We sell cleaning machines from a catalogue to firms that look after solar parks. They want a radio-controlled tracked robot that washes panel rows with hose water, so that nobody walks on the glass.

1. Wash and wipe a strip at least 850 mm wide in one pass, at 25 m/min. Drive back at 35 m/min.
2. Stay within 2,100 mm long, 1,250 wide and 600 high, ready for work.
3. Weigh no more than 40 kg, as two people lift it onto the row. Washing and wiping parts come off without tools.
4. Work on slopes up to 20 degrees, and hold there if power fails.
5. Cross 10 mm steps and 30 mm gaps between panels. Average pressure under the tracks: 5 kPa at most.
6. Take our G1/2 supply hose at up to 6 bar. The full hose hangs with 2 kg and drags with 100 N. The robot must not run over it when it turns.
7. Run three hours of level work on a 25.9 V lithium battery, which our chargers suit. Draw 660 W at most in full work.
8. Stop by itself at a panel edge ahead.
9. Carry an emergency stop that takes a 150 N blow of the palm.
10. Every electric part to IP65, as it works outdoors and wet.
11. We expect to sell 200 a year at about €12,000, so parts and labour should stay near €5,500, with little spent on special tools.

The handset is a separate product. We have our own machining, sheet metal, welding and assembly. Regular suppliers do castings, forgings, plastic and rubber moulding, extrusions, springs, gears, coating, circuit boards and cable sets. Standard drives and fittings come from dealers.

---

**What slope and hose ask of the tracks**

1. *Load case.* The groups add up to about 46 kg: frame and tray 5.6, running gear 11.9, track motors 6.4, battery 3.6, electrics, post and covers 5.7, head 9.7, boom 1.9, wiper 1.1. That is over the limit, so I size with it. With 2 kg of hose, a 20 degree slope asks 48 × 9.81 × sin 20° = 161 N. The hose drags with 100 N. Brush, blade and rolling take about 70 N, an estimate to be tested. Together that is 331 N.

2. *Track size.* At the 40 kg limit plus hose, 5 kPa needs 412 / (2 × 5,000) = 0.041 m² a side. A belt 95 mm wide would need 434 mm on the glass. I take 609 mm between wheel axes, which also bridges the gaps. Four road rollers a side leave no free run of belt on the glass over 154 mm.

3. *Track drive.* The belt has a 14 mm tooth pitch. A 42-tooth wheel has a pitch radius of 93.6 mm, so each wheel needs 331 / 2 × 0.0936 = 15.5 N m. A 200 W motor gives 0.64 N m at 3,000 rpm. Through a 50:1 worm at about 62% that is 20 N m, and the unit is rated at 17, with 30 peak. At its rated 60 rpm the belt runs at 35 m/min.
   - An in-line gear motor is more efficient, but two of about 150 mm would leave 94 mm between them.
   - The worm units lie along the rails and leave 248 mm, where the 230 mm wide battery fits.
   - A spring brake on each motor closes when power fails.

**A frame that lets the motors hang low**

4. *Rails.* Two channels of 3 mm aluminium 5052, 112 mm high, carry everything. Two 35 mm square tubes pass through them to the outer side plates, so each wheel is held on both sides. Cast side frames would save welding, but their tools don't suit 200 machines at this price. Sheet is therefore laser-cut and bent.

5. *Motor bays.* The worm lies below the output. Tray floor and lower rail flanges are open there, and the gearboxes clear the glass by 33.5 mm. The motors go in from below.

6. *Wheels.* One 6063 extrusion serves drive wheels and idlers, 800 slices a year. Teeth stay only in four rows of 6 mm, and six spokes are 2.5 mm thick, to save mass. Peak belt pull is 30 / 0.0936 = 320 N.

**Washing the full width inside 1,250 mm**

7. *Brush.* I choose one roller, 140 mm in diameter, with 1,028 mm of bristles. Two discs of 450 mm would also cover the strip. They would make the head about 490 mm deep instead of 280, and use up nearly all the permitted length.

8. *Brush drive.* A 180 W gear motor gives 3 N m at 500 rpm. On the roller's axis, its 162 mm would be width that doesn't brush. It stands above the roller instead, and a 15 mm toothed belt drives 1:1 over 165 mm between centres.

9. *Water.* Six fan nozzles, 150 mm apart, give 1 l/min each at 3 bar. They also clamp their extruded supply bar to the front wall.

**Letting head and wiper follow the panels**

10. *Head float.* A rigid head would lift or dig in at a step. This one turns on two 4 mm arms, 3.4 degrees down and 20 up. Stop screws set the bristle depth, so the brush doesn't carry the head's weight.
    - The weight's moment is 9.7 × 9.81 × 0.262 = 25 N m. A fall through the whole range is 25 × 0.408 = 10 J.
    - Two shock absorbers with a 12 mm stroke take about 425 N each on average.
    - The forks open rearward. With two release pins pulled, and plug and hose undone, the head slides off forward.

11. *Wiper.* A 956 mm EPDM blade hangs on two more release pins. Its weight and two springs give an estimated 1.8 N m. With rubber friction of 0.5 that presses it down with 1.8 / (0.075 + 0.5 × 0.105) = 14 N. Toes on the rails catch it over a gap.

**Keeping the hose off the tracks**

12. *Boom.* A hose fixed to the tail would lie in the tracks' way after a half turn. A boom swivels on a post through the cover instead, and its fitting ends 313 mm behind the blade. The weight of hose and boom bends the post with about 32 N m, and the two 30 mm bearings are 116 mm apart. With its share of the drag, the upper one takes 32 / 0.116 + 65 = 340 N. A clamp in the boom's end takes the hose's pull, so the pipe fittings ahead of it don't.

**Electrics in a body that drains**

13. Sealing the whole body would need gaskets at lid, post and motors. I let it drain and seal each electric part. Drivers, contactor and control board share one die-cast box, which sheds their heat over its whole surface, and cables plug into its sides. The stop button's two contacts cut the contactor and brake supply, and the drivers' enable line.

14. The head's cable runs inside the left rail and bends under the pivot. Screwed clips keep the head's leads and hose off the brush. The hose runs from the post's outlet through the head's rear wall to the valve.

**Making**

- Rails, tray, plates, covers and head walls: 5052 sheet, laser-cut, mostly bent, powder coated. Holes too near a bend are drilled afterwards.
- Wheels, road rollers and spray bar: 6063 extrusions, sawn and machined.
- Axles, spacers, post and housings: 6061 bar, turned or milled, anodised. Drive and brush shafts: stainless 303.
- Sensor guards: moulded in ASA, with draft, 400 a year.
- Skirt, blade and the end covers' edge strips: cut from EPDM sheet. The edge strips are primed and glued on.
- Bought: belts, brush, gear motors, battery, drivers, bearings, shock absorbers, release pins, valve, nozzles, sensors and connectors.

**Assembly and service**

- Weld the frame, tap its threads and coat it. Fit shock absorbers, pivots, post and motors.
- Fit rollers, wheels, belts and side plates. Tighten the bearing housings once the shafts have centred them, then tension the tracks.
- Add the tray, the control box wired on the bench, the battery, the lid and the cover.
- Build the head on its hood. Tension and run the brush belt before its guard goes on.
- Fit boom, head and wiper last.
- The battery lies under the lid, which opens with the boom swung aside.

**Check against the brief**

- Strip: met, brushed 1,028 mm and wiped 956 mm, where 850 is asked.
- Speed: met for washing. Driving back reaches 35 m/min at rated torque and 40 light; with a nearly empty battery that is to be tested.
- Size: met, 1,864 × 1,136 × 531 mm of 2,100 × 1,250 × 600 with the boom pointing back.
- Mass: missed, about 46 kg. With the head off, 36 kg is left to lift. No cheap change saves 6 kg, so I ask the buyer whether the head may go up separately.
- Removal without tools: met for head and wiper.
- Slope: torque on a straight climb isn't shown, as 15.5 of 17 N m leaves under a tenth and rests on the estimated 70 N. The motors' rating allows 102 N, so that drag must be measured before release; turning is to be tested. Grip is to be tested: 331 / (48 × 9.81 × cos 20°) asks for friction of 0.75 on wet glass, the main risk. At the wiper's 0.5 the tracks slip, and the robot could slide off onto someone: it needs a grippier tread, proven on wet glass. A plate on the lid and the manual warn that nobody may stand below the row. Holding without power is to be tested.
- Steps: missed at full bristle depth, otherwise to be tested. With the bristles just touching, the head's end covers clear the glass by 30 mm, but at full bristle depth by only 12. As the tracks tip down a 10 mm step, the covers dip by at least 10 × 457 / 304.5 = 15 mm, so they strike. The stop screws must allow less depth, to be worked out from the centre of gravity on a 20 degree descent. As that may leave none, a 3 mm rubber strip on each cover reaches 2 mm below its edge, and the head can float up on it; that is to be tested. At full bristle depth the strips clear the glass by 10 mm, just the height of a step ahead, so their ends are rounded. Gaps: bridged, but the sensors mustn't read one as an edge; to be tested.
- Pressure: met as an average over the belts' footprint, 471 N / 0.116 m² = 4.1 kPa. The tread has 6 mm grooves every 16.2 mm, so its ribs press with 4.1 × 16.2 / 10.2 = 6.5 kPa. That and the peaks under the rollers are to be tested.
- Hose: G1/2 met. Tightness at 6 bar and hose handling are to be tested.
- Run time: missed. On the level the tracks need 170 × 25 / 60 = 71 W and draw 176 W, at the efficiencies below. Brush at rated current, brakes and valve bring that to 396 W, or 25.9 × 25 / 396 = 1.6 h. Three hours allow 216 W, which leaves the brush almost nothing. The battery must grow to about 46 Ah, which adds some 3 kg to the missed mass. The three motors' rated currents make 25.5 A, and brakes and valve add about 1 A: 26.5 × 25.9 = 686 W, but only at 35 m/min. Washing up the steepest slope at 25 m/min, the tracks need 331 × 25 / 60 = 138 W. With the worm at 62% and motor and driver at an estimated 65%, they draw 342 W. Brush, brakes and valve add 8.5 × 25.9 = 220 W, which makes 562 W, so the 660 W limit should hold; to be tested. The control board reads each driver's supply current, and slows the tracks if more is asked. Such work lasts just over an hour.
- Edge stop: to be tested. The sensors lead the track contact by 667 mm, 1.6 s at working speed. Nothing watches the edge in reverse, where the robot could drop onto someone. It needs two more edge sensors at the rear, placed to suit its stopping distance from 40 m/min down a wet slope.
- Palm blow: to be tested. The boom, pointing back, lies 110 mm above the button and hinders the blow, so the button must move sideways from under it.
- IP65: met by rating for the units outside the control box; the box, once drilled and wired, is to be tested.
- Cost: not costed, so parts and labour must be added up against the €5,500. Bent sheet, the shared wheel extrusion and standard drives serve it.
- Other weak spots: gearbox ratings must be confirmed with the supplier. The boom passes 48 mm over the lowered hood, but can strike it when the head is fully raised. The post must grow by about 50 mm, which stays within 600, or the arms' slots must end the lift sooner.

**Open points**

Not yet in the model that follows, but needed before release: tread, rear sensors, bristle stop, larger battery, boom clearance, the stop button's new place and the buyer's answer on lifting.

design.py (build123d, millimetres) builds the pieces and their assembly, and ends with product, the parts list, where each made piece names the folder of its shop programs. Its other words: bodies: what moves as one, the first standing still; joins: how the copies of a body hold; joints: a tree, each at 0 in the pose drawn; stops: copies that meet at the end of a range; couples: gears, screws, belts and cables; followers: pushed along until they touch; rolls: how it runs on the floor; springs: their two ends; cables: drawn only; order: each copy with the way it comes from, and how far; show: about six seconds of the product at work; along: threaded on before the wire is fixed; limbs: a latch, tab or flap that bends as part of its piece; yearly: how many are made in a year; spec: the ratings, loads, sizes and flows of such a product; drives: what moves each axis; tools: tool points with their payload. Part 1 of 5:

FILE: design.py
"""Tracked solar panel cleaning robot: forward is -y, the robot's left is +x, the glass is z = 0."""

import math
from functools import cache

from build123d import *


# Sheet, holes and threads
SKIN, THIN, MID, THICK, HEAVY = 1.2, 1.5, 2, 3, 4  # a bend has an inside radius of one thickness, unless it names another
PITCH = {3: 0.5, 4: 0.7, 5: 0.8, 6: 1, 10: 1.5, 14: 1.5, 16: 1.5, 25: 1.5, 30: 1.5}
CLEAR = {3: 3.4, 4: 4.5, 5: 5.5, 6: 6.6, 10: 10.5}
CLINCH = {4: (5.4, 7.9, 2), 5: (6.4, 8.7, 2), 6: (8.7, 11, 4)}  # hole, body, height
G18, G14, G12 = (9.728, 0.907), (13.157, 1.337), (20.955, 1.814)  # ISO 228 pipe threads: diameter, pitch
PORT_DRILL = {G18: 8.8, G14: 11.8, G12: 19.1}
EDGE, SMALL_EDGE = 0.5, 0.3  # lead-in chamfers
FLOAT, PLAY = 0.1, 0.3  # end play of turned and of cut pieces
SLIDE = 0.01  # play of the bearings on the boom's spindle
STAY_TAP, ROLLER_TAP, SHAFT_TAP, POST_TAP, AXLE_TAP = (5, 15), (6, 11), (6, 12), (6, 11), (10, 23)  # size, depth
SWIVEL_TAP, BAR_TAP, BAR_DRILL_DEEP, AXLE_THREAD = 16, (7, 10), 8.5, 26
SLIP_BORE = 10.2  # over an M10 shank

# Tracks
TRACK_X, TRACK_W, AXLE_Z = 269, 95, 105
TRACK_TOOTH = (14, 1.4, 6, 4.55)  # HTD 14M: pitch, land inside the pitch line, height, radius
TRACK_TEETH, WHEEL_TEETH, ROLLER_TEETH = 129, 42, 14
WHEEL_Y = (TRACK_TEETH - WHEEL_TEETH) * TRACK_TOOTH[0] / 4
TREAD_RIBS, TREAD_GAP, TREAD_DEEP = 116, 5, 2
GUIDE_W, GUIDE_H, GROOVE_W, GROOVE_DEEP = 10, 5.8, 12, 6.3
WHEEL_R, ROLLER_R = (n * TRACK_TOOTH[0] / (2 * math.pi) for n in (WHEEL_TEETH, ROLLER_TEETH))
WHEEL_W, WHEEL_RIM_D, WHEEL_DISH_D, HUB_W, HUB_D, WHEEL_CORE_D = 85, 167, 168, 46, 46, 14
WHEEL_GAP, WHEEL_STOCK = (4.7, 6.2, 1.6), 1.2  # HTD 14M groove: radius, depth, tip radius; the extrusion leaves this much to cut on the teeth
SPOKES, SPOKE_T, WINDOW_R = 6, 2.5, 6
TOOTH_ROW = 6  # a wheel's teeth stand in four rows of this width: at its faces and beside the guide groove
WHEEL_RELIEF = (GROOVE_W / 2 + TOOTH_ROW, WHEEL_W / 2 - TOOTH_ROW)
ROLLER_W, ROLLER_CORE_D, ROLLER_SPREAD = 40, 24, 56
ROLLER_GAP = (5.2, WHEEL_GAP[1], 1)  # wider than a wheel's groove, as the HTD 14M teeth pass it in a straight line
ROLLER_Z = AXLE_Z - WHEEL_R + ROLLER_R
B6000, B6003, B6806 = (10, 26, 8), (17, 35, 10), (30, 42, 7)  # bore, outside, width
SEAT = {B6000: 25.98, B6003: 34.975, B6806: 41.97}  # N7 bores, which still grip in aluminium at 70 C; with retaining compound
PROUD = {B6000: 2.2, B6003: 3.2, B6806: 2.2}  # a bearing stands this far out, from its snap ring to ISO 464
ROLLER_END, ROLLER_COLLAR = 2, 12  # the axle beyond each bearing, and its diameter between them
ROLLER_AXLE_L, ROLLER_SEAT = ROLLER_W + 2 * (PROUD[B6000] + ROLLER_END), ROLLER_END + B6000[2] + FLOAT
ROLLER_AXLE = [(B6000[0], ROLLER_SEAT), (ROLLER_COLLAR, ROLLER_AXLE_L - ROLLER_SEAT), (B6000[0], ROLLER_AXLE_L)]
FORK_GAP, FORK_JAW, FLARE = ROLLER_AXLE_L + 2 * FLOAT, 12, 3  # an open slot widens by the flare on each side

# Frame
RAIL_X, RAIL_BOTTOM, RAIL_TOP, RAIL_FRONT, RAIL_REAR = 200, 57, 169, -560, 479
RAIL_IN = RAIL_X - THICK
TOP_FLANGE, BOTTOM_FLANGE = 20, 30
TOP_FLANGE_FRONT, SHOULDER_Y, SHOULDER_W, SHOULDER_BLEND = -536, (-390, -370), 11, 9  # the top flange widens in a curve at the cover's nose
DAMPER_AT, DAMPER_D, DAMPER_L, DAMPER_STROKE, DAMPER_CAP = (186, -544), 14, 60, 12, (12, 6)
DAMPER_BLOCK, DAMPER_BLOCK_Y = (2 * (RAIL_IN - DAMPER_AT[0]), 16), (RAIL_FRONT - DAMPER_AT[1], 20)
BEAM_Y, BEAM_Z, BEAM, BEAM_WALL, BEAM_END, BEAM_SCREWS = (-105, 95), 128, 35, 1.5, 6, 24
REAR_BEAM, REAR_BEAM_Z, REAR_SCREW_X, REAR_SCREW_Z = (28, 22), 146, (-90, -30, 30, 90), 149  # web and flange
STAY_Y, STAY_Z, STAY_D = -5, (103, 130), 12
RAIL_WINDOWS, RAIL_WINDOW_Z, BAY_WINDOW = ((-245, -138), (-72, -20), (10, 62)), (80, 146), ((128, 245), (110, 146))  # beside the motor the web stands in for the bottom flange
PLATE_X = 2 * TRACK_X - RAIL_X
SPAN = PLATE_X - RAIL_X
PLATE_R, PLATE_FRONT, PLATE_TOP, PLATE_FLANGE_Y = 45, -380, 156, (-295, 255)
WAIST_Y, WAIST_RISE, WAIST_RUN = (-135, 120), 16, 25
SLOT_Y, SLOT_L = -310, 100
BLOCK_Y, INNER_BLOCK_Y = -230, -399  # the inner tensioner pulls from the front, where a spanner reaches it from above
BLOCK_T, BLOCK_H, BLOCK_FOOT, BLOCK_NOSE, BLOCK_OUT, BLOCK_SCREWS = 16, 48, 6, 20, 25, 34
EYE_SPACER, EYE_W, EYE_D, EYE_L, THIN_NUT = 8, 12, 20, 120, 5  # DIN 444 M10
ROD_OUT = EYE_SPACER + EYE_W / 2
AXLE_END, STUD_ROOT = 35, 20  # stud DIN 835 M10 x 35
AXLE_STUD_L = STUD_ROOT + AXLE_END
HOUSING, HOUSING_PCD, HOUSING_EYE, HOUSING_HOLE = [(86, 8), (46, 14)], 66, 29, 6  # the shaft centres the housing, whose screws have play
GEAR_W, GEAR_PILOT, GEAR_PCD, GEAR_BORE, GEAR_HUB, WORM_Z = 73, 60, 75, 18, 78, -40  # NMRV 040 worm gearbox, worm below, so that it stays under the rail's top flange
GEAR_CASE, GEAR_CASE_Z, GEAR_FACE_D, GEAR_HUB_D, GEAR_TAP, WORM_WHEEL = (71, 100), (-71.5, 50), 87, 30, 10, (66, 20)
TRACK_MOTOR_W, TRACK_MOTOR_Y, BRAKE_D, BRAKE_END, GLAND_AT = 57, (-170, -70), 54, -207, (-167, -3)  # from the output's axis
GEAR_X = RAIL_IN - GEAR_W / 2
BAY_X, BAY_Y, BAY_LIP = RAIL_IN - GEAR_W - 2, (WHEEL_Y + BRAKE_END - 3.5, WHEEL_Y + GEAR_CASE[1] / 2 + 3.5), 12  # the gear motors hang through floor and bottom flanges here
GEAR_KEY, GEAR_KEY_L, GEAR_KEY_DEEP, GEAR_KEYWAY_DEEP, GEAR_WASHER = 6, 45, 3.5, 2.8, (CLEAR[6], 25, 4)  # DIN 6885 A, and the shaft's end washer
KEY, KEY_L, KEY_DEEP, KEYWAY_DEEP, WHEEL_BORE = 5, 36, 3, 2.3, B6003[0] + 0.01  # DIN 6885 A
SHAFT_START = GEAR_X - GEAR_HUB / 2 + 1
DRIVE_SHAFT = [(GEAR_BORE - 0.02, GEAR_HUB - 1), (22, TRACK_X - HUB_W / 2 - SHAFT_START), (B6003[0], PLATE_X - 0.5 - SHAFT_START)]  # diameter, to
KEYWAYS = {"Gearbox key": (GEAR_X - SHAFT_START, GEAR_BORE, GEAR_KEY, GEAR_KEY_L, GEAR_KEY_DEEP), "Key": (TRACK_X - SHAFT_START, B6003[0], KEY, KEY_L, KEY_DEEP)}
IDLER_AXLE = [(B6003[0], SPAN)]
WHEEL_SPACER = (22, 17.1, PLATE_X - B6003[2] - TRACK_X - HUB_W / 2)  # outside, bore, length
IDLER_SPACER = (22, 17.1, SPAN / 2 - HUB_W / 2 - PROUD[B6003])
DISTANCE_SLEEVE = (22, 17.1, HUB_W + 2 * (PROUD[B6003] - B6003[2]))  # between an idler's inner rings
EYE_SLEEVE = (24, SLIP_BORE, EYE_SPACER)
PIVOT_Y, PIVOT_Z, TUBE_D, TUBE_WALL, PLUG_FLANGE, PLUG_L = -452, 120, 32, 2, 3, 25
TUBE_L = 2 * (RAIL_IN - PLUG_FLANGE)
TUBE_PLUG = [(TUBE_D, PLUG_FLANGE), (TUBE_D - 2 * TUBE_WALL - 0.2, PLUG_L)]
BUSH_D, BUSH_BORE, BUSH_FLANGE = 18, 16, 1
ARM_X = RAIL_X + PLAY + BUSH_FLANGE
PIVOT_SLEEVE, PIVOT_LEAD = [(BUSH_BORE - 0.05, BUSH_FLANGE + HEAVY + 2 * PLAY), (24, 12)], 1.5
PIN_D, PIN_THREAD, PIN_TRAVEL, PIN_REACH = 10, (16, PITCH[16]), 11, 10
BOSS_H = 13
PIN_BOSS = [(28, BOSS_H), (20, BOSS_H + THICK)]
HEAD_PIN_Y, TAIL_PIN_Y, TAIL_PIN_Z = -503, 463, 105
TRAY_FRONT, TRAY_REAR, TRAY_WALL_X, TRAY_LIP, TRAY_REAR_LIP_X = -386, WHEEL_Y + GEAR_CASE[1] / 2 + 3, 168, 28, 95
HATCH, HATCH_Y = (250, 110), -317  # in the floor, to reach the post's screws and the inner axle nuts
FLOOR_WINDOW, FLOOR_WINDOW_Y, NOSE_WINDOW_X, NOSE_WINDOW_Z = (310, 146), -173, (24, 126), (168, 234)  # the front wall's windows lie behind the cover's nose
TRAY_SCREW_X, TRAY_SCREW_Y = 181, (-355, -160, 30, 78)

# Cover, lid and what they hide
COVER_TOP, COVER_X, COVER_FRONT, COVER_REAR, COVER_SLOPE, COVER_SIDE = 250.5, 152, -392, 364, 58, 74
COVER_UNDER = COVER_TOP - THIN
NOSE_SLOPE, NOSE_L, NOSE_SKIRT = 77, 51, 37
SEAM_Y, SEAM = 62, 0.6  # the lid parts from the cover under its hinges
FRONT_SCREW, MID_SCREW = (122, -371), (140, 47)
DOME_SCREW = (17, 11, 11)  # collar, dome, height
HINGE_X, HINGE, HINGE_T, HINGE_HOLES, HINGE_RISE = 81, 60, 4, 36, 6.5
STOP_Y, STOP_HEAD, STOP_COLLAR, STOP_TRAVEL, PANEL_THREAD, PANEL_FLATS = 284, (60, 42, 10), (29.5, 6), 4, (22, 1.5), 20
STOP_BLOCK, LID_CLIPS = (30, 40, 47), ((40, 100), (0, 180))
LID_LIP, LATCH_X, LATCH_Z, LATCH_THREAD, LATCH_L, LATCH_PIN, LATCH_TRAVEL = 26, -80, 235, (10, 1), 17, 5, 5  # an index plunger in the lid's rear lip
LATCH_NUT, LATCH_Y = (14, 3), TRAY_REAR + 2 + LATCH_L  # flats and height of its two nuts, which set it clear of the rear wall
LID_OPEN, HEAD_LIFT, HEAD_DROP, TAIL_LIFT, TAIL_DROP = 179, 20, 3.4, 19.5, 8
SWITCH_X, AERIAL_X, PANEL_Z, FUSE_Z = -60, -118, 185, 195  # on the rear wall
WARNING_PLATE, WARNING_Y = (120, 60, 0.5), 180  # on the lid, between hinges and stop button
STOP_NOTCH = (3.2, 24.1)  # IEC 60947-5-1 hole D22: the key's notch, and the size over it
BATTERY, BATTERY_Y, BATTERY_FOOT, CRADLE_H, CRADLE_GAP, CRADLE_SCREWS = (230, 170, 100), 207, 5, 45, 2, (140, 110)
STRAP_W, STRAP_T, STRAP_SLOT_Z, BATTERY_SOCKET = 25, 1.5, 25, (-80, 55)
BOX, BOX_Y, BOX_WALL, BOX_LID, BOX_CORNERS, BOX_TAP = (240, 160, 100), -5, 2, 15, (224, 144), 12
BOX_WINDOW, DECK_Z = (208, 140), RAIL_BOTTOM + BOX_WALL  # the air cools the box's floor through the tray
BOX_SOCKET_Y, BOX_SOCKET_Z, PLUG_SLANT = (-53, -20, 18), 62, 45
LARGE, SMALL, SOCKET_TAIL, PLUG_REACH = 25, 16, 14, 9  # the sockets' panel threads
SOCKETS = {LARGE: (32, 6, 20), SMALL: (20, 4, 12)}  # flange, its height, coupling thread
PLUGS = {LARGE: (28, 22, 25, 36), SMALL: (20, 16, 18, 29)}  # ring, body, height of the elbow, arm
SMA, SMA_FLATS, SMA_OUT, SMA_REACH = (6.35, 0.706), 8, 10, 5  # SMA, 1/4-36: 9.2 over its corners, the plug passes the aerial's hole and M12 nut
M8, M8_OUT, M8_REACH, M8_PLUG = (8, 1), 9, 7, (10, 32)  # M8 connector to IEC 61076-2-104
DRIVER, DRIVER_X, DRIVER_Y, DRIVER_SCREWS, TERMINAL_Y = (62, 96, 28), (70, 0, -70), -14, 88, 32
POWER_UNITS = {"Bus bar": (-76, (34, 16, 18)), "Contactor": (-14, (32, 32, 40)), "Fuse block": (48, (34, 40, 30))}  # x, size
POWER_Y, POWER_SCREWS, EAR_T = 56, 44, 3
CLIP_BORE, CLIP_RISE = 14, 10
BUNDLE_D, LEAD_D, P_CLIP_T, P_CLIP_W = 12, 4, 1.2, 10
P_CLIP = {BUNDLE_D: 14, LEAD_D: 10}  # from the screw to the cable
LOOM_X, LOOM_CLIP_Y, LOOM_BEND = RAIL_IN - BUNDLE_D / 2 - P_CLIP_T, -425, 6 * BUNDLE_D  # it flexes in this bend as the head floats
LOOM_RUN_X, LOOM_RUN_Y, LOOM_RUN_Z = RAIL_IN - CLIP_RISE, -300, 76  # a clip on the left rail's web holds the loom above the tray screws' tips
BOARD, BOARD_T, BOARD_HOLES, BOARD_Y, BOARD_RISE = (110, 84), 1.6, (70, 64), -32, 35
BOARD_PLUGS = {"head": (49, -27), "left driver": (49, -5), "stop": (49, 13), "left brake": (49, 25), "aerial": (-49, -27), "right driver": (-49, -5), "right brake": (-49, 25),
               "brush driver": (0, -36), "supply": (-18, 36), "contactor": (-4, 36), "precharge": (-18, -36)}

# Post, boom and water
POST_Y, POST_D, POST_HOLE, POST_PCD = -308, 58, 84, 42
BRIDGE_W, BRIDGE_H, BRIDGE_WALL, KEY_HOLE = 50, 25, 3, 11
POST_Z = RAIL_TOP - 2 * THICK
SLEEVE_D, SLEEVE_Z, SLEEVE_H, SLEEVE_RECESS = 60, 310, 124, (46, 2.5)
SLEEVE_RELIEF = (51, 10)  # diameter, and its start from each end
SHOULDER_Z, CAP_Z = SLEEVE_Z + SLEEVE_RECESS[1] - PROUD[B6806], SLEEVE_Z + SLEEVE_H - SLEEVE_RECESS[1] + PROUD[B6806]  # the inner rings are clamped between these
POST_CAP, CAP_PINS = [(33.5, 1.2), (50, 6.5)], (40, 3.5, 3)  # a ring nut
SPINDLE_TOP = CAP_Z + POST_CAP[-1][1]
CAP_THREAD, CAP_RELIEF = B6806[0], (27.6, CAP_Z - 1 - POST_Z, CAP_Z + 1.5 - POST_Z)  # diameter, from, to
POST = [(POST_D, 18), (32, 43), (48, 73), (POST_D, SLEEVE_Z - 1 - POST_Z), (33.5, SHOULDER_Z - POST_Z), (B6806[0] - SLIDE, SPINDLE_TOP - POST_Z)]
DISTANCE_TUBE = (35, 31, CAP_Z - SHOULDER_Z - 2 * B6806[2])  # outside, bore, length
SEAL, SEAL_WEB, SEAL_LIP, STEM_L = (21.54, 28.58, 2.49), 24.07, 0.37, 14  # G1/2 bonded seal, and stud to ISO 1179
OUTLET_Z, OUTLET_SEAT, OUTLET_SPOT, OUTLET_BORE, OUTLET_END = 220, 21, 20, 8, -510
OUTLET, OUTLET_RELIEF = [(G14[0], 10), (18, 128), (G14[0], 138)], (11.3, 2)
POST_BORE_DEEP = SPINDLE_TOP - OUTLET_Z + 7
BOOM, BOOM_WALL, BOOM_TOP, BOOM_L, BOOM_START = 55, 1.5, 430, 943, 13
BOOM_SLOT_Y, BOOM_SLOT = 525, (106, 32)
PIPE_D, PIPE_WALL, PIPE_BEND, PIPE_Z, PIPE_DIVE = 18, 1, 27, 518, 505
FITTING_D, SOCKET, ELBOW_LEG = 25, 20, 36
TAIL_Z = BOOM_TOP - BOOM + BOOM_WALL + FITTING_D / 2
PIPE_START, PIPE_END_Z = 26, TAIL_Z + ELBOW_LEG - SOCKET
TAIL_START, TAIL_L = PIPE_DIVE + ELBOW_LEG - SOCKET, 626
BOOM_PLUG, BOOM_PLUG_T, PLUG_BORE = BOOM - 2 * BOOM_WALL - 0.3, 16, PIPE_D + 0.05
CLAMP_SLIT, CLAMP_RISE, CLAMP_TAP = 4, 15, (5, 14)  # its screw lies this far over the pipe

# Brush head, about the brush's axis
HEAD_Y, HOOD_TOP, HOOD_EAVE, HOOD_FLAT, HOOD_HALF, HOOD_X, WALL_X = -714, 327, 266, 48, 140, 565, 489
HOOD_BEND, HOOD_LIP_BEND = 6, 4.5
HOOD_SLOPE = math.degrees(math.atan2(HOOD_TOP - HOOD_EAVE, HOOD_HALF - HOOD_FLAT))
END_SLANT = math.degrees(math.atan2(HOOD_X - WALL_X, HOOD_HALF - HOOD_FLAT))
WALLS = ((-1, SKIN), (1, THIN))  # front and rear: side, thickness
WALL_BOTTOM, END_BOTTOM, REAR_BOTTOM, REAR_LOW_X, HOOD_LIP_X = 130, 30, 66, 260, 440
WALL_SCREW_X, WALL_SCREW_Z = 472, (163, 243)
HOOD_SCREW_X, HOOD_SCREW_Z = (-400, -135, 135, 400), 250
ARM_BOTTOM, ARM_TOP, ARM_TAIL, ARM_TAIL_TOP, ARM_BOLT_X, ARM_BOLT_Z = 70, 185, -428, 158, 224, (88, 158)
RIB_X, RIB_TOP, RIB_NOSE, RIB_HEEL, RIB_ARCH = 209, 210, 182, 174, ((95, 74), (60, 154), (-40, 154))
STOP_SCREW, STOP_SCREW_L, STOP_TAB = (DAMPER_AT[0], -546), 25, (-562, -518)  # sets the depth of the bristles
BRUSH_Z, BRUSH_D, BRUSH_L, BRUSH_BARE, BRUSH_ROWS, BACKING_D, CORE_D, CORE_BORE = 70, 140, 1044, 8, 12, 50, 44, 40
BRUSH_PLUG, STUB_D, STUB_L, STUB_START = [(CORE_D, 2), (CORE_BORE - 0.2, 72)], 12, 52, 508
PLUG_HUB, PLUG_HOLLOW, PLUG_DRILL = 16, 35, 24  # the length that sits on the shaft, the bore behind it, and its drill
SMALL_KEY, SMALL_KEY_L, SMALL_KEY_DEEP, SMALL_KEYWAY_DEEP = 4, 16, 2.5, 1.8  # DIN 6885 A
STUB, STUB_FLAT, PLUG_SCREW = [(STUB_D - 0.02, STUB_L)], (5, 16), (6, 12)  # the flat: from the axis, length
DOG_D, DOG_L, DOG_IN = 6, 12, 4  # pins in the plugs, which drive by notches so far inside the core's ends
END_IN = HOOD_X - MID
EDGE_STRIP = (92, END_BOTTOM - 2, 41)  # length, bottom and top of the rubber on which the head lands at a step
UNIT_BOLTS, UNIT_H, UNIT_FOOT, UNIT_SCREW = 48, 16, 5.5, 13.7  # KFL001 flange bearing
BELT_TOOTH, BELT_TEETH, PULLEY_TEETH, BELT_W, PULLEY_W = (5, 0.57, 1.9, 1.5, 0.8), 90, 24, 15, 18  # HTD 5M: pitch, land, height, half widths at foot and tip
MOTOR_Z = BRUSH_Z + (BELT_TEETH - PULLEY_TEETH) * BELT_TOOTH[0] / 2
MOTOR_STANDOFF, MOTOR_POSTS, MOTOR_PCD, MOTOR_PILOT = 35, (66, 88), 70, 40
MOTOR_X = END_IN - MOTOR_STANDOFF - THIN
BELT_CASE, BELT_CASE_Z, MOTOR_SLACK, MOTOR_TAKE_UP = (84, 35), (165, 288), 8, 3  # width and depth; bottom and top; the motor's travel down and up
BELT_GUARD_Z, BELT_GUARD_SCREWS, STUB_SLOT = (33, 183), (60, 174), (18, 24)
PULLEY_X, PLUG_END = END_IN - UNIT_H - PULLEY_W / 2, BRUSH_L / 2 + BRUSH_PLUG[0][1]
PLUG_SPACER = (16, 12.2, PULLEY_X - PULLEY_W / 2 - PLUG_END)  # outside, bore, length
MOTOR_L, MOTOR_MOUTH = 152, 162  # from the brush motor's flange to its back, and to its socket's mouth
BAR_Z, BAR_L, BAR_D, BAR_OUT, NOZZLE_X = 142, 880, 15, 10, (-375, -225, -75, 75, 225, 375)
SKIRT_L, SKIRT_T, SKIRT_BOTTOM, SKIRT_TOP, SKIRT_LIP_Z = 886, 2, 10, 132, 106
SKIRT_SCREW_X, SKIRT_SCREW_Z = (-420, -260, -100, 100, 260, 420), 122
SENSOR_X, SENSOR_TOP, SENSOR_Y, SENSOR_W, SENSOR_ROOT, SENSOR_TIP = 259, 219, -258, 54, -148, -299
FOOT_W, FOOT_SCREWS, FOOT_SCREW_Z, FOOT_BOLT_Y, LEAD_HOLE = 64, 40, 196, (-160, -174), M8_PLUG[0] + 1
GUARD, GUARD_CORNER, GUARD_STEP, GUARD_SCREWS = (100, 58, 20), 16, 6, 42
GUARD_WALL, DRAFT, SENSOR, SENSOR_SCREWS, SENSOR_EAR = 2.5, 1, (36, 26, 18), 46, 6
DECK_DROP, LEAD_DROP = GUARD_STEP + GUARD_WALL, SENSOR_TOP - HEAVY - FOOT_SCREW_Z  # under the arm: the sensor's back, and its plug, in line with the lead's hole
BLOCK_SCREW_DEEP, RIB_CLIP_Y, RIB_CLIP_Z = 15, (40, -40), FOOT_SCREW_Z - P_CLIP[LEAD_D]
RISER_X, RISER_CLIP_Z, REAR_CLIP_X, LEAD_CLIP_X, REAR_CLIP_Z = 42, 165, (-40, -160, -270), 150, 222  # where the leads lie on the rear wall
SOCKET_X, SOCKET_Z, SOCKET_OUT, JUNCTION = 50, 90, 10, (36, 34, 17, 24)  # its potted back: width, above and below the axis, depth
HOSE_D, HOSE_HOLE, GROMMET_X, GROMMET_Z, VALVE_INLET = 10, 16, 130, 140, 25

# Squeegee
WIPER_Y, WIPER_TOP, WIPER_L, WIPER_DEEP, WIPER_LIP, WIPER_LEG = 497, 155, 956, 38, 22, 123  # at the height where its blade just meets the glass
WIPER_HOLE_X, WIPER_HOLE = (-390, 0, 390), 12
BLADE_T, BLADE_H, BLADE_SCREW_Z, BLADE_SCREW_X, STRIP_H = 3, 56, 44, (-450, -300, -150, 0, 150, 300, 450), 24
EAR_X, EAR_FRONT, EAR_BOTTOM, EAR_FLANGE = RAIL_X + 1, 448, 56, 27
SPRING_WIRE, SPRING_R, SPRING_PITCH, SPRING_TURNS, SPRING_FREE, SPRING_X = 2.2, 16.7, 2.8, 3, 55, 189.6  # with its weight 1.8 N m, about 14 N on the wiping blade
COIL_WASHER = (16.2, 36, 1)  # under a release pin's barrel, it keeps the coil on its boss
SPRING_TIPS = [(-40, RAIL_BOTTOM + THICK + 1 - TAIL_PIN_Z), (WIPER_Y - 1 - TAIL_PIN_Y, 40)]  # from the pin: on the rail's flange, and on the squeegee's lip
PEG, PEG_REACH, PEG_TURN = (5, 20), 28, TAIL_DROP + 2  # it keeps the spring wound while the squeegee is off

X, Y, Z = Vector(1, 0, 0), Vector(0, 1, 0), Vector(0, 0, 1)
SIDES = (1, -1)  # left, right
UP = (Align.CENTER, Align.CENTER, Align.MIN)
CUT = Mode.SUBTRACT


def sin(a):
    return math.sin(math.radians(a))


def cos(a):
    return math.cos(math.radians(a))


def tan(a):
    return math.tan(math.radians(a))


def grid(w, h):
    return [(a * w / 2, b * h / 2) for a in SIDES for b in SIDES]


def ring(d, count, start=0):
    return [(d / 2 * cos(start + k * 360 / count), d / 2 * sin(start + k * 360 / count)) for k in range(count)]


def seat(at, way, across=None):
    """The place at a point whose z points along way."""
    return Plane(origin=at, z_dir=way, x_dir=across or (Y if abs(way.X) > 0.9 else X)).location


# ---------------------------------------------------------------- features


def back(t, angle=90, radius=None):
    """From a bend's outer corner back to where it starts."""
    return (t + (radius or t)) * tan(abs(angle) / 2)


def sheet(plane, t, outline, rounds=()):
    """A flat of sheet; rounds: (corner's number, radius)."""
    with BuildSketch() as flat:
        Polygon(*outline, align=None)
        for k, r in rounds:
            fillet(flat.vertices().sort_by_distance((*outline[k], 0))[0], r)
    extrude(plane * flat.sketch, amount=t, dir=plane.z_dir)


def flange(base, a, b, t, angle, shape, rounds=(), radius=None):
    """Bends a flange off the edge a-b of the sheet on base, which lies right of that edge; a positive angle folds up.
    shape: the flat's length, or its outline from the middle of the bend's end. Gives the flange's plane."""
    a, b = base.from_local_coords(a), base.from_local_coords(b)
    along, w, middle = (b - a).normalized(), (b - a).length / 2, (a + b) / 2
    hinge = Axis(middle + base.z_dir * (t + (radius or t) if angle > 0 else -(radius or t)), along if angle > 0 else -along)
    end = Face(Wire.make_polygon([a, b, b + base.z_dir * t, a + base.z_dir * t]))
    revolve(end, hinge, abs(angle))
    origin = Vector(Vertex(middle).rotate(hinge, abs(angle)))
    plane = Plane(origin, along, base.z_dir.rotate(Axis((0, 0, 0), along), angle))
    if isinstance(shape, list):
        sheet(plane, t, shape, rounds)
    else:
        sheet(plane, t, [(-w, 0), (w, 0), (w, shape), (-w, shape)], rounds or [(2, 2), (3, 2)])
    return plane


def pierce(spots, way, d, length=None, slot=None, reach=12):
    """Holes through a wall; with length, slots that lie along slot."""
    with BuildSketch() as hole:
        SlotOverall(length, d) if length else Circle(d / 2)
    add([seat(p, way, slot) * extrude(hole.sketch, amount=reach / 2, both=True, mode=Mode.PRIVATE) for p in spots], mode=CUT)


def panel_holes(spots, way):
    """22 mm holes with two flats, which keep a switch from turning."""
    with BuildSketch() as hole:
        Circle((PANEL_THREAD[0] + PLAY) / 2)
        Rectangle(2 * PANEL_THREAD[0], PANEL_FLATS + PLAY, mode=Mode.INTERSECT)
    add([seat(p, way) * extrude(hole.sketch, amount=6, both=True, mode=Mode.PRIVATE) for p in spots], mode=CUT)


def dropout(d, length):
    """A slot that ends round the origin, and is open and flared toward +x."""
    half = [(0, d / 2), (length - 2 * FLARE, d / 2), (length, d / 2 + FLARE)]
    with BuildSketch() as slot:
        Circle(d / 2)
        Polygon(*[(u, -v) for u, v in half], *half[::-1], align=None)
    return slot.sketch


def turned(points, at=Location(), mode=Mode.ADD):
    """Revolves a half section of (radius, z)."""
    face = Face(Wire.make_polygon([(r, 0, z) for r, z in points]))
    add(at * Solid.revolve(face, 360, Axis.Z), mode=mode)


def stepped(steps, edge=EDGE):
    """The outline (radius, z) of steps (diameter, to), with its outer corners broken."""
    points, start = [], 0
    for k, (d, end) in enumerate(steps):
        before, after = steps[k - 1][0] if k else 0, steps[k + 1][0] if k + 1 < len(steps) else 0
        points += [(d / 2 - edge, start), (d / 2, start + edge)] if before < d else [(d / 2, start)]
        points += [(d / 2, end - edge), (d / 2 - edge, end)] if after < d else [(d / 2, end)]
        start = end
    return points


def shaft(steps, bore=0, edge=EDGE):
    turned([(bore / 2, 0), *stepped(steps, edge), (bore / 2, steps[-1][1])])


def drill_point(d):
    return d / 2 / tan(59)


def drill_depth(d, depth):
    return depth + 3 * PITCH[d]


def tapped(places, d, depth, core=None, deep=None):
    """Blind tapped holes, each below its place."""
    core, deep = core or d - PITCH[d], deep or drill_depth(d, depth)
    for at in places:
        turned([(0, 0), (d / 2, 0), (d / 2, -depth), (core / 2, -depth), (core / 2, -deep), (0, -deep - drill_point(core))], at, CUT)


def rod(d, a, b, mode=Mode.ADD):
    a, b = Vector(a), Vector(b)
    add(Solid.make_cylinder(d / 2, (b - a).length, Plane(a, z_dir=b - a)), mode=mode)


def disc(d, z0, z1, mode=Mode.ADD):
    rod(d, (0, 0, z0), (0, 0, z1), mode)


def block(x, y, z, mode=Mode.ADD, corner=0, about=Axis.Z):
    """A box between pairs of coordinates, with its edges along one axis rounded."""
    box = Solid.make_box(abs(x[1] - x[0]), abs(y[1] - y[0]), abs(z[1] - z[0]), Plane((min(x), min(y), min(z))))
    add(box.fillet(corner, box.edges().filter_by(about)) if corner else box, mode=mode)


def both(w):
    return (-w / 2, w / 2)


def hexagon(flats, z0, z1, mode=Mode.ADD, at=Location()):
    face = Face(Wire.make_polygon([(x, y, z0) for x, y in ring(flats / cos(30), 6)]))
    add(at * Solid.extrude(face, (0, 0, z1 - z0)), mode=mode)


def pulley_section(tooth, teeth):
    """The toothed outline of a wheel, with a gap on +y."""
    pitch, land, high, foot, tip = tooth
    r, play = teeth * pitch / (2 * math.pi) - land, high / 14
    gap = [(-foot - 1.5 * play, r), (-tip - play, r - high - play), (tip + play, r - high - play), (foot + 1.5 * play, r)]
    with BuildLine() as first:
        corners = [(d * cos(a), d * sin(a)) for u, d in [(-pitch * r / (r + land) / 2, r * math.cos((pitch * r / (r + land) / 2 - foot - 1.5 * play) / r)), *gap] for a in [90 + math.degrees(u / d)]]
        corners.append(Vector(corners[0]).rotate(Axis.Z, 360 / teeth))
        Polyline(*corners)
    return Face(Wire([e.rotate(Axis.Z, k * 360 / teeth) for k in range(teeth) for e in first.edges()])).clean()


def on_loop(s, h, r, c):
    """The point s along a belt from the top of its first wheel, h outside the line of radius r; the wheels are c apart."""
    s %= 2 * (c + math.pi * r)
    way, s = (1, s) if s < c + math.pi * r else (-1, s - c - math.pi * r)
    t = max(s - c, 0) / r
    return way * (min(s, c) - c / 2 + (r + h) * math.sin(t)), way * (r + h) * math.cos(t)


def belt_teeth(tooth, teeth, wheel):
    pitch, land, high, foot, tip = tooth
    r, c = wheel * pitch / (2 * math.pi), (teeth - wheel) * pitch / 2
    return [on_loop(k * pitch + u, -land - h, r, c) for k in range(teeth) for u, h in ((-foot, 0), (-tip, high), (tip, high), (foot, 0))][::-1]


# ---------------------------------------------------------------- frame


def rail(side):
    """A channel with its web's outer face on x = 0."""
    web, low, high = Plane.YZ.offset(-THICK), RAIL_BOTTOM + back(THICK), RAIL_TOP - back(THICK)
    toe = TAIL_PIN_Z + (WIPER_TOP - WIPER_LIP - TAIL_PIN_Z) * cos(TAIL_DROP) - (WIPER_Y + THIN - TAIL_PIN_Y) * sin(TAIL_DROP)
    middle, w = (TOP_FLANGE_FRONT + RAIL_REAR) / 2, (RAIL_REAR - TOP_FLANGE_FRONT) / 2
    s0, s1 = (y - middle for y in SHOULDER_Y)
    lip, tab, (t0, t1) = TOP_FLANGE - back(THICK), RAIL_X - MID_SCREW[0] + 12 - back(THICK), (MID_SCREW[1] - middle + u for u in both(44))
    with BuildPart() as part:
        # the toe at the rear catches the squeegee over a gap
        sheet(web, THICK, [(RAIL_FRONT, low), (RAIL_REAR, low), (RAIL_REAR, toe - 30), (WIPER_Y + 8, toe - 10), (WIPER_Y + 8, toe), (RAIL_REAR, toe), (RAIL_REAR, high), (RAIL_FRONT, high)], [(3, 3), (4, 2)])
        top = [(-w, 0), (w, 0), (w, lip), (t1, lip), (t1, tab), (t0, tab), (t0, lip), (s1, lip), (s1, lip + SHOULDER_W), (s0, lip + SHOULDER_W), (s0, lip), (-w, lip)]
        flange(web, (TOP_FLANGE_FRONT, high), (RAIL_REAR, high), THICK, -90, top, [(2, 2), (3, 3), (4, 5), (5, 5), (6, 3), (7, 3), (8, 3), (9, 1.5), (10, SHOULDER_BLEND), (11, 2)])
        for a, b in ((RAIL_REAR, BAY_Y[1]), (BAY_Y[0], RAIL_FRONT)):
            flange(web, (a, low), (b, low), THICK, -90, BOTTOM_FLANGE - back(THICK))
        for y in BEAM_Y:
            block((-THICK, 0), (y - BEAM / 2 - 0.2, y + BEAM / 2 + 0.2), (BEAM_Z - BEAM / 2 - 0.2, BEAM_Z + BEAM / 2 + 0.2), CUT, 1.5, Axis.X)
        for y in RAIL_WINDOWS:
            block((-THICK, 0), y, RAIL_WINDOW_Z, CUT, 12, Axis.X)
        block((-THICK, 0), *BAY_WINDOW, CUT, 12, Axis.X)
        pierce([(0, PIVOT_Y, PIVOT_Z)], X, CLEAR[10])
        pierce([(0, HEAD_PIN_Y, PIVOT_Z), (0, TAIL_PIN_Y, TAIL_PIN_Z)], X, PIN_BOSS[1][0] + 0.2)
        pierce([(0, SLOT_Y, AXLE_Z)], X, CLEAR[10], SLOT_L)
        pierce([(0, INNER_BLOCK_Y, AXLE_Z + v) for v in both(BLOCK_SCREWS)], X, CLINCH[5][0])
        pierce([(0, STAY_Y, z) for z in STAY_Z], X, CLEAR[5])
        pierce([(0, *peg_spot())], X, PEG[0])
        pierce([(0, WHEEL_Y, AXLE_Z)], X, GEAR_PILOT + 0.3)
        pierce([(0, WHEEL_Y + u, AXLE_Z + v) for u, v in ring(GEAR_PCD, 4, 45)], X, CLEAR[6])
        pierce([(TRAY_SCREW_X - RAIL_X, y, RAIL_BOTTOM) for y in TRAY_SCREW_Y], Z, CLINCH[5][0])
        pierce([(MID_SCREW[0] - RAIL_X, MID_SCREW[1], RAIL_TOP)], Z, CLEAR[6])
        if side > 0:
            pierce([(LOOM_X - P_CLIP[BUNDLE_D] - RAIL_X, LOOM_CLIP_Y, RAIL_BOTTOM)], Z, CLEAR[4])
        else:
            mirror(about=Plane.YZ, mode=Mode.REPLACE)
    return part.part


def make_left_rail():
    return rail(1)


def make_right_rail():
    return rail(-1)


def make_pin_boss():
    with BuildPart() as part:
        shaft(PIN_BOSS, bore=PIN_THREAD[0])
    return part.part


def make_damper_block():  # welded into the corner of web and top flange; the origin is the damper's axis, on its top
    w, h = DAMPER_BLOCK
    with BuildPart() as part:
        block(both(w), DAMPER_BLOCK_Y, (-h, 0), corner=THICK, about=Axis.Y)
        disc(DAMPER_D, -h, 0, CUT)
    return part.part


def box_tube(w, h, wall, length, corner):
    with BuildSketch() as section:
        RectangleRounded(w, h, corner)
        Rectangle(w - 2 * wall, h - 2 * wall, mode=CUT)
    extrude(section.sketch, amount=length / 2, both=True)


def make_cross_beam():
    with BuildPart() as part:
        box_tube(BEAM, BEAM, BEAM_WALL, 2 * (PLATE_X - BEAM_END), 2)
    return part.part


def make_beam_end():
    with BuildPart() as part:
        with BuildSketch():
            RectangleRounded(BEAM, BEAM, 2)
            with GridLocations(BEAM_SCREWS, BEAM_SCREWS, 2, 2):
                Circle(5 / 2, mode=CUT)
        extrude(amount=BEAM_END)
    return part.part


def make_post_bridge():  # a closed section, as the boom twists it; the post stands on +y
    with BuildPart() as part:
        box_tube(BRIDGE_W, BRIDGE_H, BRIDGE_WALL, 2 * RAIL_IN, 1)
        for s, d in zip(SIDES, (CLEAR[6], KEY_HOLE)):
            pierce([(u, s * BRIDGE_H / 2, v) for u, v in ring(POST_PCD, 4, 45)], Y, d)
    return part.part


def make_rear_beam():  # holds the tray's rear wall, on which the lid rests; its web's front is y = 0
    web, z = Plane.XZ.offset(-THIN), REAR_BEAM[0] / 2 - back(THIN)
    with BuildPart() as part:
        sheet(web, THIN, [(-RAIL_IN, -z), (RAIL_IN, -z), (RAIL_IN, z), (-RAIL_IN, z)])
        for s in SIDES:
            flange(web, (-s * RAIL_IN, s * z), (s * RAIL_IN, s * z), THIN, -90, REAR_BEAM[1] - back(THIN))
        pierce([(x, 0, REAR_SCREW_Z - REAR_BEAM_Z) for x in REAR_SCREW_X], Y, CLEAR[5])
    return part.part


def make_roller_fork():
    """Hangs under a cross beam; the origin is the middle of its top."""
    w, top, drop = FORK_GAP / 2 - THICK, Plane.XY.offset(-THICK), BEAM_Z - BEAM / 2 - ROLLER_Z - back(THICK)
    leg = [(-BEAM / 2, 0), (BEAM / 2, 0), (BEAM / 2, 8), (ROLLER_SPREAD + 12, drop - 8), (ROLLER_SPREAD + 12, drop + FORK_JAW), (-ROLLER_SPREAD - 12, drop + FORK_JAW), (-ROLLER_SPREAD - 12, drop - 8), (-BEAM / 2, 8)]
    jaws = dropout(CLEAR[6], FORK_JAW)
    with BuildPart() as part:
        sheet(top, THICK, [(-w, -BEAM / 2), (w, -BEAM / 2), (w, BEAM / 2), (-w, BEAM / 2)])
        for s in SIDES:
            plane = flange(top, (s * w, s * BEAM / 2), (s * w, -s * BEAM / 2), THICK, -90, leg, [(k, 10) for k in (3, 4, 5, 6)])
            with BuildSketch(plane) as window:
                Polygon((0, 16), (38, drop), (-38, drop), align=None)
                fillet(window.vertices(), 5)
                with Locations(*[(u, drop) for u in both(2 * ROLLER_SPREAD)]):  # a roller slides in from below, with its screws started
                    add(jaws, rotation=90)
            extrude(window.sketch, amount=THICK, mode=CUT)
    return part.part


def make_tray():
    """Floor, front and rear wall; the origin is on the floor's top, at the robot's x = y = 0."""
    floor, front, rear, x = Plane.XY.offset(-THIN), TRAY_FRONT + back(THIN), TRAY_REAR - back(THIN), TRAY_WALL_X
    high, wide, narrow = COVER_UNDER - RAIL_BOTTOM + THIN - 2 * back(THIN), RAIL_X - 4, BAY_X - back(THIN)
    with BuildPart() as part:
        half = [(x, front), (x, front + 10), (wide, front + 10), (wide, BAY_Y[0]), (narrow, BAY_Y[0]), (narrow, rear)]
        sheet(floor, THIN, half + [(-u, v) for u, v in half[::-1]], [(k, 5) for k in (2, 3, 4, 7, 8, 9)])
        for s in SIDES:  # between the gear motors the floor is a channel, which carries the battery
            flange(floor, *((s * narrow, rear - 10), (s * narrow, BAY_Y[0] + 6))[::s], THIN, 90, BAY_LIP)
        for s, y, w, lip in ((-1, front, x, COVER_X - 8), (1, rear, narrow, TRAY_REAR_LIP_X)):
            half = [(x, 0), (x, high - 45), (COVER_X - 8, high - 3), (lip, high - 3), (lip, high)] if s > 0 else [(x, 0), (x, high - 45), (lip, high - 3), (lip, high)]
            wall = flange(floor, (-s * w, y), (s * w, y), THIN, 90, half + [(-u, v) for u, v in half[::-1]])
            flange(wall, (-lip, high), (lip, high), THIN, 90, TRAY_LIP - back(THIN))
        pierce([(s * TRAY_SCREW_X, y, 0) for s in SIDES for y in TRAY_SCREW_Y] + [(u, BOX_Y + v, 0) for u, v in grid(*BOX_CORNERS)], Z, CLEAR[5])
        pierce([(u, BATTERY_Y + v, 0) for u, v in grid(*CRADLE_SCREWS)], Z, CLINCH[5][0])
        pierce([(s * 140, front + 25, 0) for s in SIDES], Z, 10)  # drains
        for w, l, y in ((*HATCH, HATCH_Y), (*FLOOR_WINDOW, FLOOR_WINDOW_Y), (*BOX_WINDOW, BOX_Y), (CRADLE_SCREWS[0] - 30, CRADLE_SCREWS[1] + 20, BATTERY_Y)):
            block(both(w), (y - l / 2, y + l / 2), (-THIN, 0), CUT, 12)
        pierce([(s * FRONT_SCREW[0], FRONT_SCREW[1], COVER_UNDER - RAIL_BOTTOM) for s in SIDES], Z, CLINCH[6][0], reach=4)
        for s in SIDES:
            block([s * u for u in NOSE_WINDOW_X], (TRAY_FRONT, TRAY_FRONT + THIN), [z - RAIL_BOTTOM for z in NOSE_WINDOW_Z], CUT, 12, Axis.Y)
        pierce([(0, TRAY_FRONT, OUTLET_Z - RAIL_BOTTOM)], Y, PIPE_D + 4)
        panel_holes([(SWITCH_X, TRAY_REAR, PANEL_Z - RAIL_BOTTOM)], Y)
        pierce([(LATCH_X, TRAY_REAR, LATCH_Z - RAIL_BOTTOM)], Y, LATCH_PIN + 1, 2 * LATCH_PIN, X)
        pierce([(x, TRAY_REAR, REAR_SCREW_Z - RAIL_BOTTOM) for x in REAR_SCREW_X], Y, CLINCH[5][0])
        pierce([(x, TRAY_REAR, FUSE_Z - RAIL_BOTTOM) for x in both(POWER_SCREWS)], Y, CLEAR[3])
        pierce([(AERIAL_X, TRAY_REAR, FUSE_Z - RAIL_BOTTOM)], Y, 12.3)
    return part.part

def make_cross_tube():
    with BuildPart() as part:
        with BuildSketch():
            Circle(TUBE_D / 2)
            Circle(TUBE_D / 2 - TUBE_WALL, mode=CUT)
        extrude(amount=TUBE_L / 2, both=True)
    return part.part


def make_tube_plug():
    with BuildPart() as part:
        shaft(TUBE_PLUG, bore=10)
    return part.part


def pivot_sleeve_outline():
    """A cone under its head leads the arm's fork in."""
    (d, under), (head, length) = PIVOT_SLEEVE
    return [(d / 2 - EDGE, 0), (d / 2, EDGE), (d / 2, under), (head / 2 - PIVOT_LEAD, under), (head / 2, under + PIVOT_LEAD), (head / 2, length - EDGE), (head / 2 - EDGE, length)]


def make_pivot_sleeve():
    with BuildPart() as part:
        turned([(SLIP_BORE / 2, 0), *pivot_sleeve_outline(), (SLIP_BORE / 2, PIVOT_SLEEVE[-1][1])])
    return part.part


# ---------------------------------------------------------------- running gear


def grooved_disc(pitch_r, teeth, groove, stock=0):
    """Round grooves for the track's teeth, with one on +y."""
    r, (gap, deep, tip) = pitch_r - TRACK_TOOTH[1], groove
    with BuildSketch() as outline:
        Circle(r + stock)
        with PolarLocations(r - deep + gap, teeth, 90):
            Circle(gap - stock, mode=CUT)
        fillet(outline.vertices(), tip + stock)
    return outline.sketch


@cache
def wheel_section(stock=0):
    """One extrusion serves the drive wheels and the idlers."""
    with BuildSketch() as windows:
        Circle(WHEEL_RIM_D / 2)
        Circle(HUB_D / 2, mode=CUT)
        with PolarLocations(0, SPOKES):
            Rectangle(WHEEL_RIM_D, SPOKE_T, align=(Align.MIN, Align.CENTER), mode=CUT)
        fillet(windows.vertices(), WINDOW_R)
    with BuildSketch() as section:
        add(grooved_disc(WHEEL_R, WHEEL_TEETH, WHEEL_GAP, stock))
        add(windows.sketch, mode=CUT)
        Circle(WHEEL_CORE_D / 2, mode=CUT)
    return section.sketch


def groove_radius(r):
    return r - TRACK_TOOTH[1] - GROOVE_DEEP


def guide_groove(r, z0=-GROOVE_W / 2, z1=GROOVE_W / 2):
    turned([(groove_radius(r), z0), (r, z0), (r, z1), (groove_radius(r), z1)], mode=CUT)


def bored(d, width):
    """A bore through the middle with a lead-in at each end."""
    r, z = d / 2, width / 2
    turned([(0, -z), (r + EDGE, -z), (r, EDGE - z), (r, z - EDGE), (r + EDGE, z), (0, z)], mode=CUT)


def wheel(bore, keyed):
    with BuildPart() as part:
        extrude(wheel_section(), amount=WHEEL_W / 2, both=True)
        for s in SIDES:
            disc(WHEEL_DISH_D, s * HUB_W / 2, s * WHEEL_W / 2, CUT)
            guide_groove(WHEEL_R, *[s * z for z in WHEEL_RELIEF])
        guide_groove(WHEEL_R)
        bored(bore, HUB_W)
        if keyed:
            block((0, bore / 2 + KEYWAY_DEEP), both(KEY), both(HUB_W), CUT)
    return part.part


def make_drive_wheel():
    return wheel(WHEEL_BORE, True)


def make_idler_wheel():
    return wheel(SEAT[B6003], False)


@cache
def roller_section():
    with BuildSketch() as section:
        add(grooved_disc(ROLLER_R, ROLLER_TEETH, ROLLER_GAP))
        Circle(ROLLER_CORE_D / 2, mode=CUT)
        with PolarLocations(0, ROLLER_TEETH // 2):
            SlotArc(Edge.make_circle(18.5, start_angle=-12, end_angle=12), 5, mode=CUT)
    return section.sketch


def make_road_roller():
    with BuildPart() as part:
        extrude(roller_section(), amount=ROLLER_W / 2, both=True)
        guide_groove(ROLLER_R)
        bored(SEAT[B6000], ROLLER_W)
    return part.part


def pillar(steps, thread, depth):
    """A round bar that is tapped at both ends."""
    with BuildPart() as part:
        shaft(steps)
        tapped([seat((0, 0, 0), -Z), seat((0, 0, steps[-1][1]), Z)], thread, depth)
    return part.part


def make_roller_axle():  # its collar is shut in between the roller's bearings
    return pillar(ROLLER_AXLE, *ROLLER_TAP)


def make_stay():
    return pillar([(STAY_D, SPAN)], *STAY_TAP)


def make_drive_shaft():
    with BuildPart() as part:
        shaft(DRIVE_SHAFT)
        tapped([seat((0, 0, 0), -Z), seat((0, 0, DRIVE_SHAFT[-1][1]), Z)], *SHAFT_TAP)
        for z, d, w, length, deep in KEYWAYS.values():
            pierce([(d / 2, 0, z)], X, w, length, Z, reach=2 * deep)
    return part.part


def make_idler_axle():  # drilled through, and tapped at both ends for the stainless studs that take the nuts
    d, depth = AXLE_TAP
    with BuildPart() as part:
        shaft(IDLER_AXLE, d - PITCH[d], edge=1)
        for z in (0, SPAN - depth):
            disc(d, z, z + depth, CUT)
    return part.part


def spacer(outside, bore, length):
    with BuildPart() as part:
        shaft([(outside, length)], bore, SMALL_EDGE)
    return part.part


def make_wheel_spacer():
    return spacer(*WHEEL_SPACER)


def make_idler_spacer():
    return spacer(*IDLER_SPACER)


def make_distance_sleeve():
    return spacer(*DISTANCE_SLEEVE)


def make_eye_sleeve():
    return spacer(*EYE_SLEEVE)


def make_bearing_housing():
    """z = 0 is the face that lies on the side plate."""
    r = SEAT[B6003] / 2
    with BuildPart() as part:
        shaft(HOUSING, HOUSING_EYE)
        turned([(0, 0), (r + EDGE, 0), (r, EDGE), (r, B6003[2]), (0, B6003[2])], mode=CUT)
        with Locations(*ring(HOUSING_PCD, 4)):
            Cylinder(5 / 2, HOUSING[0][1], align=UP, mode=CUT)
    return part.part


def side_plate(side):
    """The inner face is x = 0, the wheels' axes lie at z = 0."""
    nose, high, (y0, y1), (w0, w1) = PLATE_FRONT + PLATE_R, PLATE_TOP - AXLE_Z - back(THICK), PLATE_FLANGE_Y, WAIST_Y
    with BuildPart() as part:
        with BuildSketch(Plane.YZ):
            SlotCenterPoint(((nose + WHEEL_Y) / 2, 0), (WHEEL_Y, 0), 2 * PLATE_R)
            Polygon((w0 - WAIST_RUN, -PLATE_R), (w1 + WAIST_RUN, -PLATE_R), (w1, WAIST_RISE - PLATE_R), (w0, WAIST_RISE - PLATE_R), align=None, mode=CUT)
        extrude(amount=THICK)
        flange(Plane.YZ, (y0, high), (y1, high), THICK, -90, TOP_FLANGE - back(THICK))
        pierce([(0, SLOT_Y, 0)], X, CLEAR[10], SLOT_L)
        pierce([(0, WHEEL_Y, 0)], X, HOUSING_EYE)
        pierce([(0, y + u, BEAM_Z - AXLE_Z + v) for y in BEAM_Y for u, v in grid(BEAM_SCREWS, BEAM_SCREWS)], X, CLEAR[5])
        pierce([(0, WHEEL_Y + u, v) for u, v in ring(HOUSING_PCD, 4)], X, HOUSING_HOLE)
        pierce([(0, BLOCK_Y, v) for v in both(BLOCK_SCREWS)], X, CLINCH[5][0])
        pierce([(0, STAY_Y, z - AXLE_Z) for z in STAY_Z], X, CLEAR[5])
        if side < 0:
            mirror(about=Plane.YZ, mode=Mode.REPLACE)
    return part.part


def make_left_side_plate():
    return side_plate(1)


def make_right_side_plate():
    return side_plate(-1)


def tension_block_section():
    half = [(BLOCK_H / 2, 0), (BLOCK_H / 2, BLOCK_FOOT), (BLOCK_NOSE / 2, BLOCK_FOOT), (BLOCK_NOSE / 2, BLOCK_OUT)]
    with BuildSketch() as section:
        Polygon(*half, *[(-u, v) for u, v in half[::-1]], align=None)
        fillet(section.vertices().filter_by(lambda v: v.Y > 0), 2.6)
    return section.sketch


def make_tension_block():
    """The foot lies on y = 0, the eye bolt runs along z."""
    with BuildPart() as part:
        extrude(tension_block_section(), amount=BLOCK_T / 2, both=True)
        pierce([(0, ROD_OUT, 0)], Z, CLEAR[10], reach=BLOCK_T)
        pierce([(s * BLOCK_SCREWS / 2, 0, 0) for s in SIDES], Y, CLEAR[5], reach=2 * BLOCK_FOOT)
    return part.part


# ---------------------------------------------------------------- cover, lid and their inside


def cover_top(y0, y1, inset):
    """The top, whose underside is z = 0, with its two sloping sides."""
    x = COVER_X - back(THIN, COVER_SLOPE)
    sheet(Plane.XY, THIN, [(-x, y0), (x, y0), (x, y1), (-x, y1)])
    flange(Plane.XY, (x, y1 - inset[1]), (x, y0 + inset[0]), THIN, -COVER_SLOPE, COVER_SIDE)
    flange(Plane.XY, (-x, y0 + inset[0]), (-x, y1 - inset[1]), THIN, -COVER_SLOPE, COVER_SIDE)
    return x - 1


def hinge_holes(way):
    return [(s * HINGE_X + u, SEAM_Y + way * HINGE_HOLES / 2) for s in SIDES for u in both(HINGE_HOLES)]


def make_front_cover():
    y, gap = COVER_FRONT + back(THIN, NOSE_SLOPE), PIPE_D / 2 + 3
    with BuildPart() as part:
        x = cover_top(y, SEAM_Y - SEAM / 2, (2, 0))
        crown = NOSE_L - 36
        nose = flange(Plane.XY, (x, y), (-x, y), THIN, -NOSE_SLOPE, [(-x, 0), (x, 0), (x, NOSE_L), (gap, NOSE_L), (gap, crown), (-gap, crown), (-gap, NOSE_L), (-x, NOSE_L)], [(4, gap - 0.5), (5, gap - 0.5)])
        for a, b in ((-x, -gap), (gap, x)):
            flange(nose, (a, NOSE_L), (b, NOSE_L), THIN, NOSE_SLOPE - 90, NOSE_SKIRT)
        pierce([(0, POST_Y, 0)], Z, POST_HOLE)
        pierce([(s * u, v, 0) for s in SIDES for u, v in (FRONT_SCREW, MID_SCREW)], Z, CLEAR[6], reach=4)
        pierce([(u, v, 0) for u, v in hinge_holes(-1)], Z, CLINCH[5][0])
    return part.part


def make_lid():
    y, d = COVER_REAR - back(THIN), PANEL_THREAD[0] + PLAY
    with BuildPart() as part:
        x = cover_top(SEAM_Y + SEAM / 2, y, (0, 2))
        flange(Plane.XY, (-x, y), (x, y), THIN, -90, LID_LIP)
        pierce([(u, v, 0) for u, v in hinge_holes(1)], Z, CLINCH[5][0])
        pierce([(0, STOP_Y, 0)], Z, d)
        block(both(STOP_NOTCH[0]), (STOP_Y, STOP_Y + d / 2 - STOP_NOTCH[1]), (0, THIN), CUT)
        pierce([(LATCH_X, COVER_REAR, LATCH_Z - COVER_UNDER)], Y, SLIP_BORE)
    return part.part
